**Hand-over: backplane for a flip chip bonder**

The customer builds flip chip bonders. They need a passive backplane for the control cabinet: the board at the rear of the card cage that feeds 13 cards and joins their signals. They want 200 a year, spares included. It is a middle-priced product: cost matters, but reliable contact matters more.

**Fixed by the cage, cards and supply** (seen from the cards, measured from the cage's middle)
- 13 slots at 20.32 mm (IEC 60297, 4 HP). Slot 1 is 121.5 mm to the right.
- Each card has a near and a far plug, 75 mm either side of the middle. Each is the IEC 60603-2 type B section, lengthened to 2 x 50 pins, 0.6 mm square, at 2.54 mm.
- Twelve M3 spacers: 51.5 and 142.5 mm left and right, in three rows 145 mm apart.
- Mating faces 13.5 ± 0.5 mm in front of the spacers.
- The supply lead arrives near right, with a latching 2 x 9 plug, 4.2 mm pitch, 6 A a pin.

**Needs**
- Near plugs: one system bus through all slots, with 45 fast lines. Far plugs: a local bus in slots 1 to 6, with 73 fast lines, and a slow I/O bus in slots 7 to 13, whose cards bring their own pull-ups.
- Released fast lines settle cleanly at 2.7 to 3.3 V. Card drivers sink at most 24 mA. The system and local buses each have one more slow open-collector line, which may idle at 5 V.
- A grant signal passes from card to card in slots 7 to 13. Service must be able to bridge an empty slot.
- 5 V at 20 A, +12 V at 3 A, -12 V at 1 A, 24 V at 2 A. Copper at most 20 °C above cabinet air.
- Each plug may need 95 N to push home. The board must bend less than 2 mm.
- A reversed card must not mate.
- Room for the board: 340 x 345 mm. Mass under 1 kg.
- Cabinet air, 5 to 55 °C.

The designer's answer:

**2,600 contacts and a 190 N push**

Thirteen slots with two 100-way plugs make 26 sockets and 2,600 contacts. A card pushes with 2 x 95 = 190 N, and only twelve spacers take it. The widest gap between spacer columns is 103 mm, around the middle slots. The spacer rows stand 145 mm apart.

The other hard load is current. The 5 V supply brings 20 A, and up to 26 A may return through ground if all the supplies are simply added.

**One board, four layers, 2 mm thick**

| Choice | Option | Result at the brief's limits |
|---|---|---|
| Joining the slots | Hand-wired sockets | 2,600 posts a unit, 520,000 a year: too much labour and too many chances of error |
| | **Printed board** | Every joint is soldered in one pass |
| Division | One board per plug row | The split would run through the middle row of screws |
| | **One board** | All three screw rows hold it |
| Copper | Two layers | Bus lines fill both faces, with no plane left for 20 A |
| | **Four layers** | Ground and 5 V planes inside |
| Thickness | 1.6 mm | Bends 2.2 mm between screw columns alone |
| | 3.2 mm | A 3.5 mm contact tail shows only 0.3 mm for solder, and the board gains 0.21 kg |
| | **2.0 mm** | Bends 1.1 mm between columns, and tails show 1.5 mm |

The bend is that of a strip 145 mm wide on simple supports, with E taken as 20 GPa: 95 x 103³ / (48 x 20,000 x 145 x 2³/12) = 1.1 mm. Bending between the spacer rows comes on top. The sockets stiffen that direction, but the total must be worked out with them, then tested.

The outline is 305 x 310 mm, which leaves 10 mm outside the outer screw centres. Socket housings 140 mm long leave 10 mm between the two rows, enough for the middle screws.

Odd bus lines are to run on top and even ones underneath, each between grounded guards. The model has no copper yet.

**A socket longer than the catalogue's**

The standard's type B ends at 2 x 32 ways, so no catalogue housing takes these plugs. A connector maker could mould one to order, but 5,200 housings a year point to our own tool, still to be costed. The contacts are bought on strip, because a progressive die for them would be a second and harder project.

The housing stands 11.5 mm over the board, which puts its face 13.5 mm in front of the spacers. The plug's shroud passes over the nose and stops on a shoulder at 5.2 mm. Two corners of the nose are notched by 1.0 mm. A reversed plug meets the two full corners instead.

The housing touches the board only on two end feet. The 1.4 mm gap between them lets flux wash out. An eyelet through each foot holds the housing against drag and side knocks, so the solder joints don't have to.

**Gripping a 0.6 mm pin**

Each contact has two leaves, 0.25 mm thick, 1.2 mm wide and 4.8 mm long to the throat. The throat is 0.3 mm, so a pin spreads each leaf by 0.15 mm. In phosphor bronze at 110 GPa this gives 3 x 110,000 x 0.00156 x 0.15 / 4.8³ = 0.7 N a leaf, at about 270 MPa.

The window is 0.8 mm across the row and 1.0 mm along it. Along the row, the pin can float 0.2 mm each way on the wide leaves without bending them. Across it, a pin 0.1 mm off centre bends one leaf by 0.25 mm, to about 450 MPa, and leaves the other pressing with 0.2 N. Reliable contact isn't shown there: resistance and lasting set must be tested at that offset, and the window narrowed if they fail.

**Lines that return to 3 V**

A plain 200 ohm pull-up would damp a line, but it idles at 5 V and draws 25 mA, more than the drivers sink. A divider does better:

- **Local bus:** 330 ohms up and 510 down idle at 3.0 V, look like 200 ohms and draw 15 mA.
- **System bus:** dual terminators of 330/470 ohms idle at 2.9 V.
- **Other fast system lines:** three pairs of 220/330 ohms idle at 3.0 V and draw 23 mA.

Single resistors for 72 local lines would take 144 parts. Eighteen nine-pin networks do the same at the right-hand end of the far row. Six dual networks serve 42 system lines at the left of the near row. Ten axial resistors cover the remaining fast lines and the two open-collector lines.

Two holes beside each of slots 7 to 12 take a wire link, which carries the grant past an empty slot.

**Bringing in 20 A**

The 18-way header stands at the near right, with its latch ramp toward slot 1. From the ramp's tip to that socket there is 8.3 mm for the latch. Six pins carry 5 V at 20/6 = 3.3 A each, and eight carry ground at 26/8 = 3.3 A. The other supplies use the remaining pins.

**Pieces and processes**

| Piece | Count | Material | Process and what it asks |
|---|---|---|---|
| Board | 1 | FR4 | Etched, laminated, drilled, plated and routed; separate round holes |
| Socket housing | 26 | PBT-GF30 V0 | Injection moulded; 0.5° draft, pockets open below |
| Contacts | 2,600 | Phosphor bronze | Bought in strips of 50; need a seat and a stop |
| Eyelet | 52 | Brass, nickel-plated | Bought; 2.7 mm holes |
| Header and 18 pins | 1 | PA6, brass | Bought; 1.4 mm holes |
| Networks | 24 | Resistor networks | Bought; 0.8 mm holes |
| Resistors | 10 | Carbon film | Bought; 0.8 mm holes |

**From bare board to one solder wave**

1. Test the bare board for opens and shorts.
2. Press two strips of contacts into each housing from below, up to the step. Barbs bite the housing, and the carriers are broken off.
3. Set the sockets on the board. Push the eyelets up from below and roll them over on the flanges.
4. Insert resistors, networks and header, and mask the link holes. All bodies are on the card side, so one wave solders everything.
5. Wash, inspect, and test continuity, insulation and idle voltages.

**Check against the brief**

| Target | Verdict |
|---|---|
| Slots, plug rows and spacers | Met: 13 at 20.32 mm, rows at ±75 mm, twelve 3.5 mm holes |
| Mating face 13.5 ± 0.5 mm | Met: 2.0 + 11.5 = 13.5 mm, ± 0.2 mm for a board 10 % off |
| Supply plug, 6 A a pin | Met: 3.3 A on the shared 5 V and ground pins |
| Three buses | Copper to be drawn, then continuity tested from slot to slot |
| Idle at 2.7 to 3.3 V | Met at 5 V: 2.9 to 3.0 V, or 2.8 to 3.2 V with 5 % resistors; holds from 4.8 to 5.2 V, so ask for the supply's limits |
| Driver current 24 mA | Open: 23 mA, or 5/209 = 23.9 mA with 5 % resistors, but too much above 5.02 V; the 220/330 pairs must become 330/510, at 15 mA |
| Clean settling | To be tested: each line is terminated at one place only, so work out the other end's reflections first |
| Grant past an empty slot | Six link positions drawn; continuity to be tested with links in |
| Copper rise 20 °C | To be worked out from the copper's width and thickness, then tested at full current |
| Bend under 2 mm at 95 N a plug | To be worked out with the sockets, then tested at the middle and edge slots |
| Reversed card | Met: nose 130.7 mm on its full side, 128.7 mm on the notched one |
| Room 340 x 345 mm | Met: 305 x 310 mm |
| Mass under 1 kg | Not shown: about 0.8 kg (board 0.35, housings 0.25, contacts 0.2), with copper and solder still to be added |
| 5 to 55 °C | To be tested with the terminators' 9.2 W, all lines low |
| 200 a year, middle price | Not costed: needs prices for board, tool and parts |

Two more weak spots remain. The header stands between screws 145 mm apart, so a hand must back the board's edge while the supply plug goes in, unless the header moves closer to a screw; that bend is still to be worked out. The moulded row must also come out at the right length: an end tail has only 0.18 mm of play along the row in its 1.0 mm hole, so the first shots are gauged before the tool is released.

design.py (build123d, millimetres) builds the pieces and their assembly, and ends with product, the parts list, where each made piece names the folder of its shop programs. Its other words: joins: how the copies of a body hold; order: each copy with the way it comes from, and how far; stands: false if it is held, hung or bolted down; mounted: what a wall, door or bench holds; set: formed after fitting; part_of: the larger machine; carries: the load of its use; yearly: how many are made in a year; spec: the ratings, loads, sizes and flows of such a product.

FILE: design.py
"""Passive 13-slot backplane for the card cage of a flip chip bonder."""
from build123d import *

PITCH = 2.54

# Board
BOARD_W, BOARD_D, BOARD_T = 305, 310, 2.0
MOUNT_D, MOUNT_XS, MOUNT_YS = 3.5, (-142.5, -51.5, 51.5, 142.5), (-145, 0, 145)  # for M3 screws into spacers on the cage's rails
SLOTS, SLOT_PITCH, SLOT_1_X = 13, 8 * PITCH, 121.5  # IEC 60297 card guides at 4 HP; slots count from the right
NEAR, FAR = -75, 75  # middles of the two rows of sockets
CONTACT_HOLE, HEADER_HOLE, LEAD_HOLE = 1.0, 1.4, 0.8  # plated
PROUD = 1.5  # catalogue tails of 3.5 stand out under the board
TAIL = BOARD_T + PROUD

# Card socket: IEC 60603-2 (DIN 41612) type B female, lengthened to 2 x 50
WAYS = 50
SOCKET_L, SOCKET_W, SOCKET_H, SHOULDER_H = 140, 8, 11.5, 5.2
NOSE_L, NOSE_W, NOSE_CHAMFER, KEY_L = 130.7, 6, 0.25, 1.0
FLANGE_H, RIB_W = 2.8, 2.5
FOOT_L, WASH_GAP = 5.5, 1.4
FIX_X, FIX_SPAN = 1.0, 53 * PITCH
FIX_D = 2.7  # takes the 2.5 eyelet
GROOVES, GROOVE_PITCH, GROOVE_W, GROOVE_DEPTH, GROOVE_TOP = 6, 8 * PITCH, 1.2, 0.6, 4.4
WINDOW_W, WINDOW_L, FUNNEL = 0.8, 1.0, 0.45
POCKET_W, POCKET_L, POCKET_TOP, SEAT_L, SEAT_TOP = 1.9, 1.4, 10.5, 1.7, 4.4
DRAFT = 0.5

# Twin-leaf contact: the standard's 0.6 square pin spreads each leaf across the row by 0.15, at 0.7 N; heights from the board's face
CONTACT_T, SEAT_PLAY, TAIL_W, TAIL_POINT, TAIL_TOP = 0.25, 0.04, 0.6, 0.15, 0.2
BITE, BARB_W, BARB_RAMP, BARB_ZS = 0.05, 0.6, 0.8, (2.2, 3.2)  # staggered, so that no web is bitten from both sides at one spot
LEAF_W, THROAT, THROAT_Z, MOUTH, LEAD_IN, TIP_T = 1.2, 0.3, 9.2, 0.85, 0.8, 0.12

# Eyelet: DIN 7340, put in from below and rolled over on the socket's flange
EYELET_D, EYELET_WALL, ROLL_H = 2.5, 0.25, 0.3
ROLL_D = 3.5
EYELET_HEAD_D = 4

# Power header: Mini-Fit 2 x 9, vertical
HEADER_AT = (140, -47)
CELLS, CELL_PITCH, CELL, CELL_KEY = 9, 4.2, 3.8, 0.9
HEADER_L, HEADER_W, HEADER_H, HEADER_R = 39, 9.6, 12.8, 0.4
RAMP_W, RAMP_OUT, RAMP_FOOT, RAMP_TOP = 3.4, 1.4, 8.4, 11.8
DRAIN_W, DRAIN_H, MARK_R = 1.8, 1.3, 0.4
PIN = 1.14
CELL_DEPTH, PIN_TOP, PIN_TAIL, TAIL_ROWS, CRANK_T = 10, 10, 1.1, 5.5, 0.8

# Terminators: a line between the two idles at 3.0 V and sees 200 ohms
VOLTS, PULL_UP, PULL_DOWN = 5, 330, 510
DUAL_DOWN = 470  # a dual terminator holds both resistors for seven lines: 2.9 V and 194 ohms
SYSTEM_UP, SYSTEM_DOWN = 220, 330  # single resistors on the system bus: 3.0 V and 132 ohms
NETWORK_PINS, NETWORK_L, NETWORK_T, NETWORK_H, NETWORK_LIFT, NETWORK_R = 9, 22.4, 2.1, 5, 0.9, 0.8
RESISTOR_L, RESISTOR_D, RESISTOR_WAIST, CAP_L, CAP_R = 3.6, 1.9, 1.7, 1.1, 0.5
RESISTOR_SPAN, LEAD_D, LEAD_BEND = 4 * PITCH, 0.5, 0.7
INNER_PAIR, OUTER_PAIR, LEFT_PAIR = (135.5, 138), (143, 145.5), (-131.5, -136.5)  # x of two terminators side by side
LEFT_PULL_UP_X, RIGHT_PULL_UP_X = -141.5, 130

# Holes for a wire link beside each I/O slot but the last
LINK_SPAN, GRANT_WAY, LOCAL_SLOTS = 2 * PITCH, 10, 6

UP = (Align.CENTER, Align.CENTER, Align.MIN)


def way_y(row, way):
    """y of a pair of contacts; way 0 holds pins 1 and 2, at the near end."""
    return row + (way - (WAYS - 1) / 2) * PITCH


def pairs(xs, row, ways):
    return [(x, way_y(row, way)) for way in ways for x in xs]


SLOT_XS = [SLOT_1_X - k * SLOT_PITCH for k in range(SLOTS)]
MOUNTS = [(x, y) for x in MOUNT_XS for y in MOUNT_YS]
SOCKETS = [(x, row) for row in (NEAR, FAR) for x in SLOT_XS]
DUAL_NETWORKS = pairs(LEFT_PAIR, NEAR, (14, 24, 34))
NETWORKS = pairs(INNER_PAIR, FAR, [3]) + pairs(OUTER_PAIR + INNER_PAIR, FAR, (13, 23, 33, 43))
SYSTEM_RESISTORS = pairs(LEFT_PAIR, NEAR, (0.5, 6.5)) + pairs(INNER_PAIR, NEAR, [20])  # the pull-down of a pair comes first
LOCAL_RESISTORS = pairs(OUTER_PAIR, FAR, [1])
LONE_RESISTORS = pairs([LEFT_PULL_UP_X], NEAR, [22.5]) + pairs([RIGHT_PULL_UP_X], FAR, [33])
RESISTORS = SYSTEM_RESISTORS + LOCAL_RESISTORS + LONE_RESISTORS
LINKS = [(x - SLOT_PITCH / 2, way_y(NEAR, GRANT_WAY)) for x in SLOT_XS[LOCAL_SLOTS:-1]]

# Places on each part about its middle; tails and leads in the order of their pin numbers
SOCKET_TAILS = [(side * PITCH / 2, way_y(0, way)) for way in range(WAYS) for side in (1, -1)]
SOCKET_FIXINGS = [(FIX_X, end * FIX_SPAN / 2) for end in (-1, 1)]
GROOVE_PLACES = GridLocations(SOCKET_W - GROOVE_DEPTH, GROOVE_PITCH, 2, GROOVES).locations
CELL_YS = [(CELLS // 2 - k) * CELL_PITCH for k in range(CELLS)]
HEADER_TAILS = [(side * TAIL_ROWS / 2, y) for side in (1, -1) for y in CELL_YS]
NETWORK_LEADS = [(0, (k - NETWORK_PINS // 2) * PITCH) for k in range(NETWORK_PINS)]
RESISTOR_LEADS = [(0, end * RESISTOR_SPAN / 2) for end in (-1, 1)]
LINK_LEADS = [(end * LINK_SPAN / 2, 0) for end in (1, -1)]


def spread(places, offsets):
    return [(x + dx, y + dy) for x, y in places for dx, dy in offsets]


CONTACT_ROWS = spread(SOCKETS, [(side * PITCH / 2, 0) for side in (1, -1)])
EYELETS = spread(SOCKETS, SOCKET_FIXINGS)
UP_NETWORKS, DOWN_NETWORKS = NETWORKS[::2], NETWORKS[1::2]
RESISTOR_KINDS = {"Pullup resistor": (PULL_UP, LOCAL_RESISTORS[1:] + LONE_RESISTORS), "Pulldown resistor": (PULL_DOWN, LOCAL_RESISTORS[:1]),
                  "System pullup resistor": (SYSTEM_UP, SYSTEM_RESISTORS[1::2]), "System pulldown resistor": (SYSTEM_DOWN, SYSTEM_RESISTORS[::2])}
PINS = [(at, turn) for turn in (0, 180) for at in spread([HEADER_AT], [(0, y) for y in CELL_YS])]


def make_board():
    drills = {MOUNT_D: MOUNTS, FIX_D: EYELETS, HEADER_HOLE: spread([HEADER_AT], HEADER_TAILS),
              LEAD_HOLE: spread(DUAL_NETWORKS + NETWORKS, NETWORK_LEADS) + spread(RESISTORS, RESISTOR_LEADS) + spread(LINKS, LINK_LEADS)}
    with BuildPart() as board:
        with BuildSketch():
            Rectangle(BOARD_W, BOARD_D)
            for d, places in drills.items():
                with Locations(places):
                    Circle(d / 2, mode=Mode.SUBTRACT)
            with Locations(CONTACT_ROWS):  # no slot is cut: each row is drilled as fifty plated holes, drawn here as their envelope
                SlotCenterToCenter((WAYS - 1) * PITCH, CONTACT_HOLE, rotation=90, mode=Mode.SUBTRACT)
        extrude(amount=BOARD_T)
    return board.part


def contact_pocket():
    """Room for one contact, open below: a seat for its box, a step that stops it, and room for the leaves."""
    with BuildPart() as pocket:
        with Locations((0, 0, WASH_GAP)):
            Box(POCKET_W, SEAT_L, SEAT_TOP - WASH_GAP, align=UP)
        with BuildSketch(Plane.XY.offset(SEAT_TOP)):
            Rectangle(POCKET_W, POCKET_L)
        extrude(amount=POCKET_TOP - SEAT_TOP, taper=DRAFT)
    return pocket.part


def make_socket_housing():
    pocket = contact_pocket()
    with BuildPart() as window:
        with Locations((0, 0, SOCKET_H)):
            Box(WINDOW_W + 2 * FUNNEL, WINDOW_L + 2 * FUNNEL, 2 * FUNNEL)
        chamfer(window.edges().group_by(Axis.Z)[0], FUNNEL)
        extrude(window.faces().sort_by(Axis.Z)[0], amount=SOCKET_H - FUNNEL - POCKET_TOP)
    with BuildPart() as housing:
        for width, length in ((NOSE_W, NOSE_L - 2 * KEY_L), (NOSE_W / 2, NOSE_L)):
            with BuildSketch(Plane(origin=(-NOSE_W / 2, 0, FLANGE_H))):  # nose and its polarising keys
                Rectangle(width, length, align=(Align.MIN, Align.CENTER))
            extrude(amount=SOCKET_H - FLANGE_H, taper=DRAFT)
        chamfer(housing.edges().group_by(Axis.Z)[-1], NOSE_CHAMFER)
        for width, length, top in ((SOCKET_W, NOSE_L - 2 * KEY_L, SHOULDER_H), (SOCKET_W, SOCKET_L, FLANGE_H), (RIB_W, SOCKET_L, SHOULDER_H)):
            with BuildSketch(Plane(origin=(-SOCKET_W / 2, 0, WASH_GAP))):  # shoulder, flanges, rib
                Rectangle(width, length, align=(Align.MIN, Align.CENTER))
            extrude(amount=top - WASH_GAP, taper=DRAFT)
        with GridLocations(0, SOCKET_L - FOOT_L, 1, 2):
            Box(SOCKET_W, FOOT_L, WASH_GAP, align=UP)
        with Locations(GROOVE_PLACES):
            Box(GROOVE_DEPTH, GROOVE_W, GROOVE_TOP, align=UP, mode=Mode.SUBTRACT)
        with Locations(SOCKET_FIXINGS):
            Hole(FIX_D / 2)
        with Locations(SOCKET_TAILS):
            add(pocket + window.part, mode=Mode.SUBTRACT)
    return housing.part


def make_contact_row():
    """Fifty separate contacts, pressed in together; their carrier strip is then broken off."""
    wall, end, mouth, throat = (POCKET_W - SEAT_PLAY) / 2, (SEAT_L - SEAT_PLAY) / 2, MOUTH / 2, THROAT / 2
    knee_z, tip_z = THROAT_Z - LEAD_IN, THROAT_Z + LEAD_IN
    with BuildPart() as contact:
        with BuildSketch(Plane.XZ):  # tail, cranked to the middle
            Polygon((wall, WASH_GAP), (wall - CONTACT_T, WASH_GAP), (-CONTACT_T / 2, TAIL_TOP), (-CONTACT_T / 2, -TAIL),
                    (CONTACT_T / 2, -TAIL), (CONTACT_T / 2, TAIL_TOP), align=None)
        extrude(amount=TAIL_W / 2, both=True)
        chamfer(contact.edges().filter_by(Axis.X).group_by(Axis.Z)[0], TAIL_POINT)
        with BuildSketch(Plane.XY.offset(WASH_GAP)):  # folded box
            Rectangle(2 * wall, 2 * end)
            offset(amount=-CONTACT_T, mode=Mode.SUBTRACT)
        extrude(amount=SEAT_TOP - WASH_GAP)
        with BuildSketch(Plane.YZ):  # barbs
            for side, z in zip((-1, 1), BARB_ZS):
                Polygon((side * end, z), (side * (SEAT_L / 2 + BITE), z), (side * end, z + BARB_RAMP), align=None)
        extrude(amount=BARB_W / 2, both=True)
        with BuildSketch(Plane.XZ):  # leaves with coined tips, wider than the window: a pin floats along the row without bending them
            with BuildLine():
                face = ThreePointArc((mouth, knee_z), (throat, THROAT_Z), (mouth, tip_z))
                back = ThreePointArc((mouth + CONTACT_T, knee_z), (throat + CONTACT_T, THROAT_Z), (mouth + TIP_T, tip_z))
                Polyline(face @ 0, (wall - CONTACT_T, SEAT_TOP), (wall, SEAT_TOP), back @ 0)
                Line(face @ 1, back @ 1)
            make_face()
            mirror(about=Plane.YZ)
        extrude(amount=LEAF_W / 2, both=True)
    with BuildPart() as row:
        with GridLocations(0, PITCH, 1, WAYS):
            add(contact.part)
    return row.part


def make_eyelet():
    with BuildPart() as eyelet:
        with Locations((0, 0, FLANGE_H)):
            Cylinder(ROLL_D / 2, ROLL_H, align=UP)
        with Locations((0, 0, -BOARD_T - EYELET_WALL)):
            Cylinder(EYELET_D / 2, EYELET_WALL + BOARD_T + FLANGE_H, align=UP)
            Cylinder(EYELET_HEAD_D / 2, EYELET_WALL, align=UP)
        Hole(EYELET_D / 2 - EYELET_WALL)
        fillet(eyelet.edges().group_by(Axis.Z)[-1], EYELET_WALL)
    return eyelet.part


def make_header():
    with BuildPart() as header:
        with BuildSketch():
            RectangleRounded(HEADER_W, HEADER_L, HEADER_R)
            with Locations((CELL_PITCH / 2, HEADER_L / 2)):  # rib beside pin 1
                Circle(MARK_R)
        extrude(amount=HEADER_H)
        with BuildSketch(mode=Mode.PRIVATE) as keyed:
            Rectangle(CELL, CELL)
            chamfer(keyed.vertices().group_by(Axis.X)[-1], CELL_KEY)
        with BuildSketch(Plane.XY.offset(HEADER_H)):  # square and keyed cells change rows two by two
            for k, y in enumerate(CELL_YS):
                side = 1 if k % 4 in (1, 2) else -1
                with Locations((side * CELL_PITCH / 2, y)):
                    add(keyed.sketch)
                with Locations((-side * CELL_PITCH / 2, y)):
                    Rectangle(CELL, CELL)
        extrude(amount=-CELL_DEPTH, mode=Mode.SUBTRACT)
        with BuildSketch(Plane.XZ):  # ramp for the plug's latch
            with Locations((-HEADER_W / 2, 0)):
                Polygon((0, RAMP_FOOT), (0, RAMP_TOP), (-RAMP_OUT, RAMP_FOOT), align=None)
        extrude(amount=RAMP_W / 2, both=True)
        with GridLocations(0, CELL_PITCH, 1, CELLS):
            Box(HEADER_W, DRAIN_W, DRAIN_H, align=UP, mode=Mode.SUBTRACT)
        with GridLocations(CELL_PITCH, CELL_PITCH, 2, CELLS):
            Box(PIN, PIN, HEADER_H, align=UP, mode=Mode.SUBTRACT)
    return header.part


def make_header_pin():
    """A pin of the outer row, about the header's middle line."""
    crank_z = DRAIN_H - CRANK_T
    with BuildPart() as pin:
        with Locations((CELL_PITCH / 2, 0, crank_z)):
            Box(PIN, PIN, PIN_TOP - crank_z, align=UP)
        chamfer(pin.edges().group_by(Axis.Z)[-1], PIN / 4)
        with Locations((TAIL_ROWS / 2, 0, -TAIL)):
            Cylinder(PIN_TAIL / 2, TAIL + DRAIN_H, align=UP)
    return pin.part


def make_network():
    with BuildPart() as network:
        with Locations((0, 0, NETWORK_LIFT)):
            Box(NETWORK_T, NETWORK_L, NETWORK_H - NETWORK_LIFT, align=UP)
        fillet(network.edges(), NETWORK_R)
        with Locations((0, 0, -TAIL)), Locations(NETWORK_LEADS):
            Cylinder(LEAD_D / 2, TAIL + NETWORK_H / 2, align=UP)
    return network.part


def make_resistor():
    end, axis_z = RESISTOR_SPAN / 2, RESISTOR_D / 2
    with BuildPart() as resistor:
        with Locations((0, 0, axis_z)):
            with GridLocations(0, RESISTOR_L - CAP_L, 1, 2):
                Cylinder(RESISTOR_D / 2, CAP_L, rotation=(90, 0, 0))
            fillet(resistor.edges().filter_by(GeomType.CIRCLE), CAP_R)
            Cylinder(RESISTOR_WAIST / 2, RESISTOR_L - CAP_L, rotation=(90, 0, 0))
        with BuildLine(Plane.YZ):
            FilletPolyline((-end, -TAIL), (-end, axis_z), (end, axis_z), (end, -TAIL), radius=LEAD_BEND)
        with BuildSketch(Plane(origin=(0, -end, -TAIL))):
            Circle(LEAD_D / 2)
        sweep()
    return resistor.part


if __name__ == "__main__":
    housing, contacts, eyelet = make_socket_housing(), make_contact_row(), make_eyelet()
    pin, network, resistor = make_header_pin(), make_network(), make_resistor()
    assembly = Compound(children=[
        Location((0, 0, PROUD)) * make_board(),  # Board-1
        *[Location((*at, TAIL)) * housing for at in SOCKETS],  # Socket housing
        *[Location((*at, TAIL)) * contacts for at in CONTACT_ROWS],  # Contact row
        *[Location((*at, TAIL)) * eyelet for at in EYELETS],  # Eyelet
        Location((*HEADER_AT, TAIL)) * make_header(),  # Header-1
        *[Location((*at, TAIL), turn) * pin for at, turn in PINS],  # Header pin
        *[Location((*at, TAIL)) * network for at in UP_NETWORKS],  # Pullup network
        *[Location((*at, TAIL)) * network for at in DOWN_NETWORKS],  # Pulldown network
        *[Location((*at, TAIL)) * network for at in DUAL_NETWORKS],  # Dual network
        *[Location((*at, TAIL)) * resistor for at in RESISTOR_KINDS["Pullup resistor"][1]],  # Pullup resistor
        *[Location((*at, TAIL)) * resistor for at in RESISTOR_KINDS["Pulldown resistor"][1]],  # Pulldown resistor
        *[Location((*at, TAIL)) * resistor for at in RESISTOR_KINDS["System pullup resistor"][1]],  # System pullup resistor
        *[Location((*at, TAIL)) * resistor for at in RESISTOR_KINDS["System pulldown resistor"][1]],  # System pulldown resistor
    ])


def copies(piece, places):
    return [f"{piece}-{k + 1}" for k in range(len(places))]


POWER_HEADER = "Mini-Fit 2x9 vertical header, 4.2 pitch, 6 A"
NETWORK_COPIES = copies("Pullup network", UP_NETWORKS) + copies("Pulldown network", DOWN_NETWORKS) + copies("Dual network", DUAL_NETWORKS)
RESISTOR_COPIES = [name for kind, (_, places) in RESISTOR_KINDS.items() for name in copies(kind, places)]
SOLDERED = copies("Contact row", CONTACT_ROWS) + NETWORK_COPIES + RESISTOR_COPIES + copies("Header pin", PINS)
LOADED = {name: copies("Contact row", CONTACT_ROWS)[2 * k:2 * k + 2] for k, name in enumerate(copies("Socket housing", SOCKETS))}

product = {
    "name": "Flip chip bonder backplane",
    "yearly": 200,
    "part_of": "flip chip bonder",
    "pieces": {
        "Board": {"folder": "board", "material": "FR4", "finish": "#1f6b42 plastic"},
        "Socket housing": {"folder": "socket_housing", "material": "PBT-GF30 V0", "finish": "#e4e6d8 plastic"},
        "Contact row": {"bought": "DIN 41612 twin-leaf contacts for 0.6 square pins, 2 A, solder tail, strip of 50 at 2.54",
                        "material": "phosphor bronze", "finish": "gold"},
        "Eyelet": {"bought": "tubular rivet DIN 7340 A 2.5 x 0.25 x 6", "material": "brass C260", "finish": "nickel", "set": True},
        "Header": {"bought": POWER_HEADER, "material": "PA6", "finish": "#e6dcbc plastic"},
        "Header pin": {"bought": POWER_HEADER, "material": "brass C260", "finish": "gold"},
        "Pullup network": {"bought": f"resistor network SIP-9, 8 x {PULL_UP} ohm bussed, 1 W", "finish": "black plastic", "grams": 0.5},
        "Pulldown network": {"bought": f"resistor network SIP-9, 8 x {PULL_DOWN} ohm bussed, 1 W", "finish": "black plastic", "grams": 0.5},
        "Dual network": {"bought": f"resistor network SIP-9, dual terminator 7 x {PULL_UP}/{DUAL_DOWN} ohm, 1 W", "finish": "black plastic", "grams": 0.5},
        **{kind: {"bought": f"carbon film resistor 0204, {ohms} ohm, 0.25 W", "finish": "#c9a084 paint", "grams": 0.1}
           for kind, (ohms, _) in RESISTOR_KINDS.items()},
    },
    "joins": [[part, "Board-1", "solder"] for part in SOLDERED]  # on the wave, once all parts are in
             + [[contact, housing, "press"] for housing, contacts in LOADED.items() for contact in contacts]  # the barbs bite
             + [[name, f"Socket housing-{k // 2 + 1}", "stake"] for k, name in enumerate(copies("Eyelet", EYELETS))],  # clamps the board too
    "order": [
        {"put": ["Board-1"]},
        *[{"group": f"socket {k + 1}", "steps": [{"put": [housing]}, {"put": contacts, "from": [0, 0, -1], "travel": 15}]}
          for k, (housing, contacts) in enumerate(LOADED.items())],
        {"put": [f"@socket {k + 1}" for k in range(len(SOCKETS))], "from": [0, 0, 1], "travel": 20},
        {"put": copies("Eyelet", EYELETS), "from": [0, 0, -1], "travel": 20},
        {"put": RESISTOR_COPIES, "from": [0, 0, 1], "travel": 20},
        {"put": NETWORK_COPIES, "from": [0, 0, 1], "travel": 20},
        {"put": ["Header-1"] + copies("Header pin", PINS), "from": [0, 0, 1], "travel": 20},
    ],
    "stands": False,
    "mounted": ["Board-1"],  # by twelve screws that belong to the cage
    "carries": [{"on": [f"Socket housing-{row * SLOTS + SLOTS // 2 + 1}"], "newtons": 95} for row in (0, 1)],  # a card pushed into the middle slot
    "spec": {
        "size": [BOARD_W, BOARD_D, TAIL + HEADER_H], "grams": 800, "range_c": [5, 55],
        "volts": VOLTS, "watts": 9.2,  # its own heat with all lines low; it also passes 5 V 20 A, +12 V 3 A, -12 V 1 A and 24 V 2 A
        "mates": [["Socket housing-1", "DIN 41612 type B 2 x 50", [SLOT_1_X, NEAR, TAIL + SOCKET_H], [0, 0, 1]],
                  [f"Socket housing-{SLOTS + 1}", "DIN 41612 type B 2 x 50", [SLOT_1_X, FAR, TAIL + SOCKET_H], [0, 0, 1]],
                  ["Header-1", "Mini-Fit 2x9", [*HEADER_AT, TAIL + HEADER_H], [0, 0, 1]],
                  ["Board-1", f"holes {2 * MOUNT_XS[-1]:g}"]],  # the outer ones of twelve holes on 285 x 290
    },
}
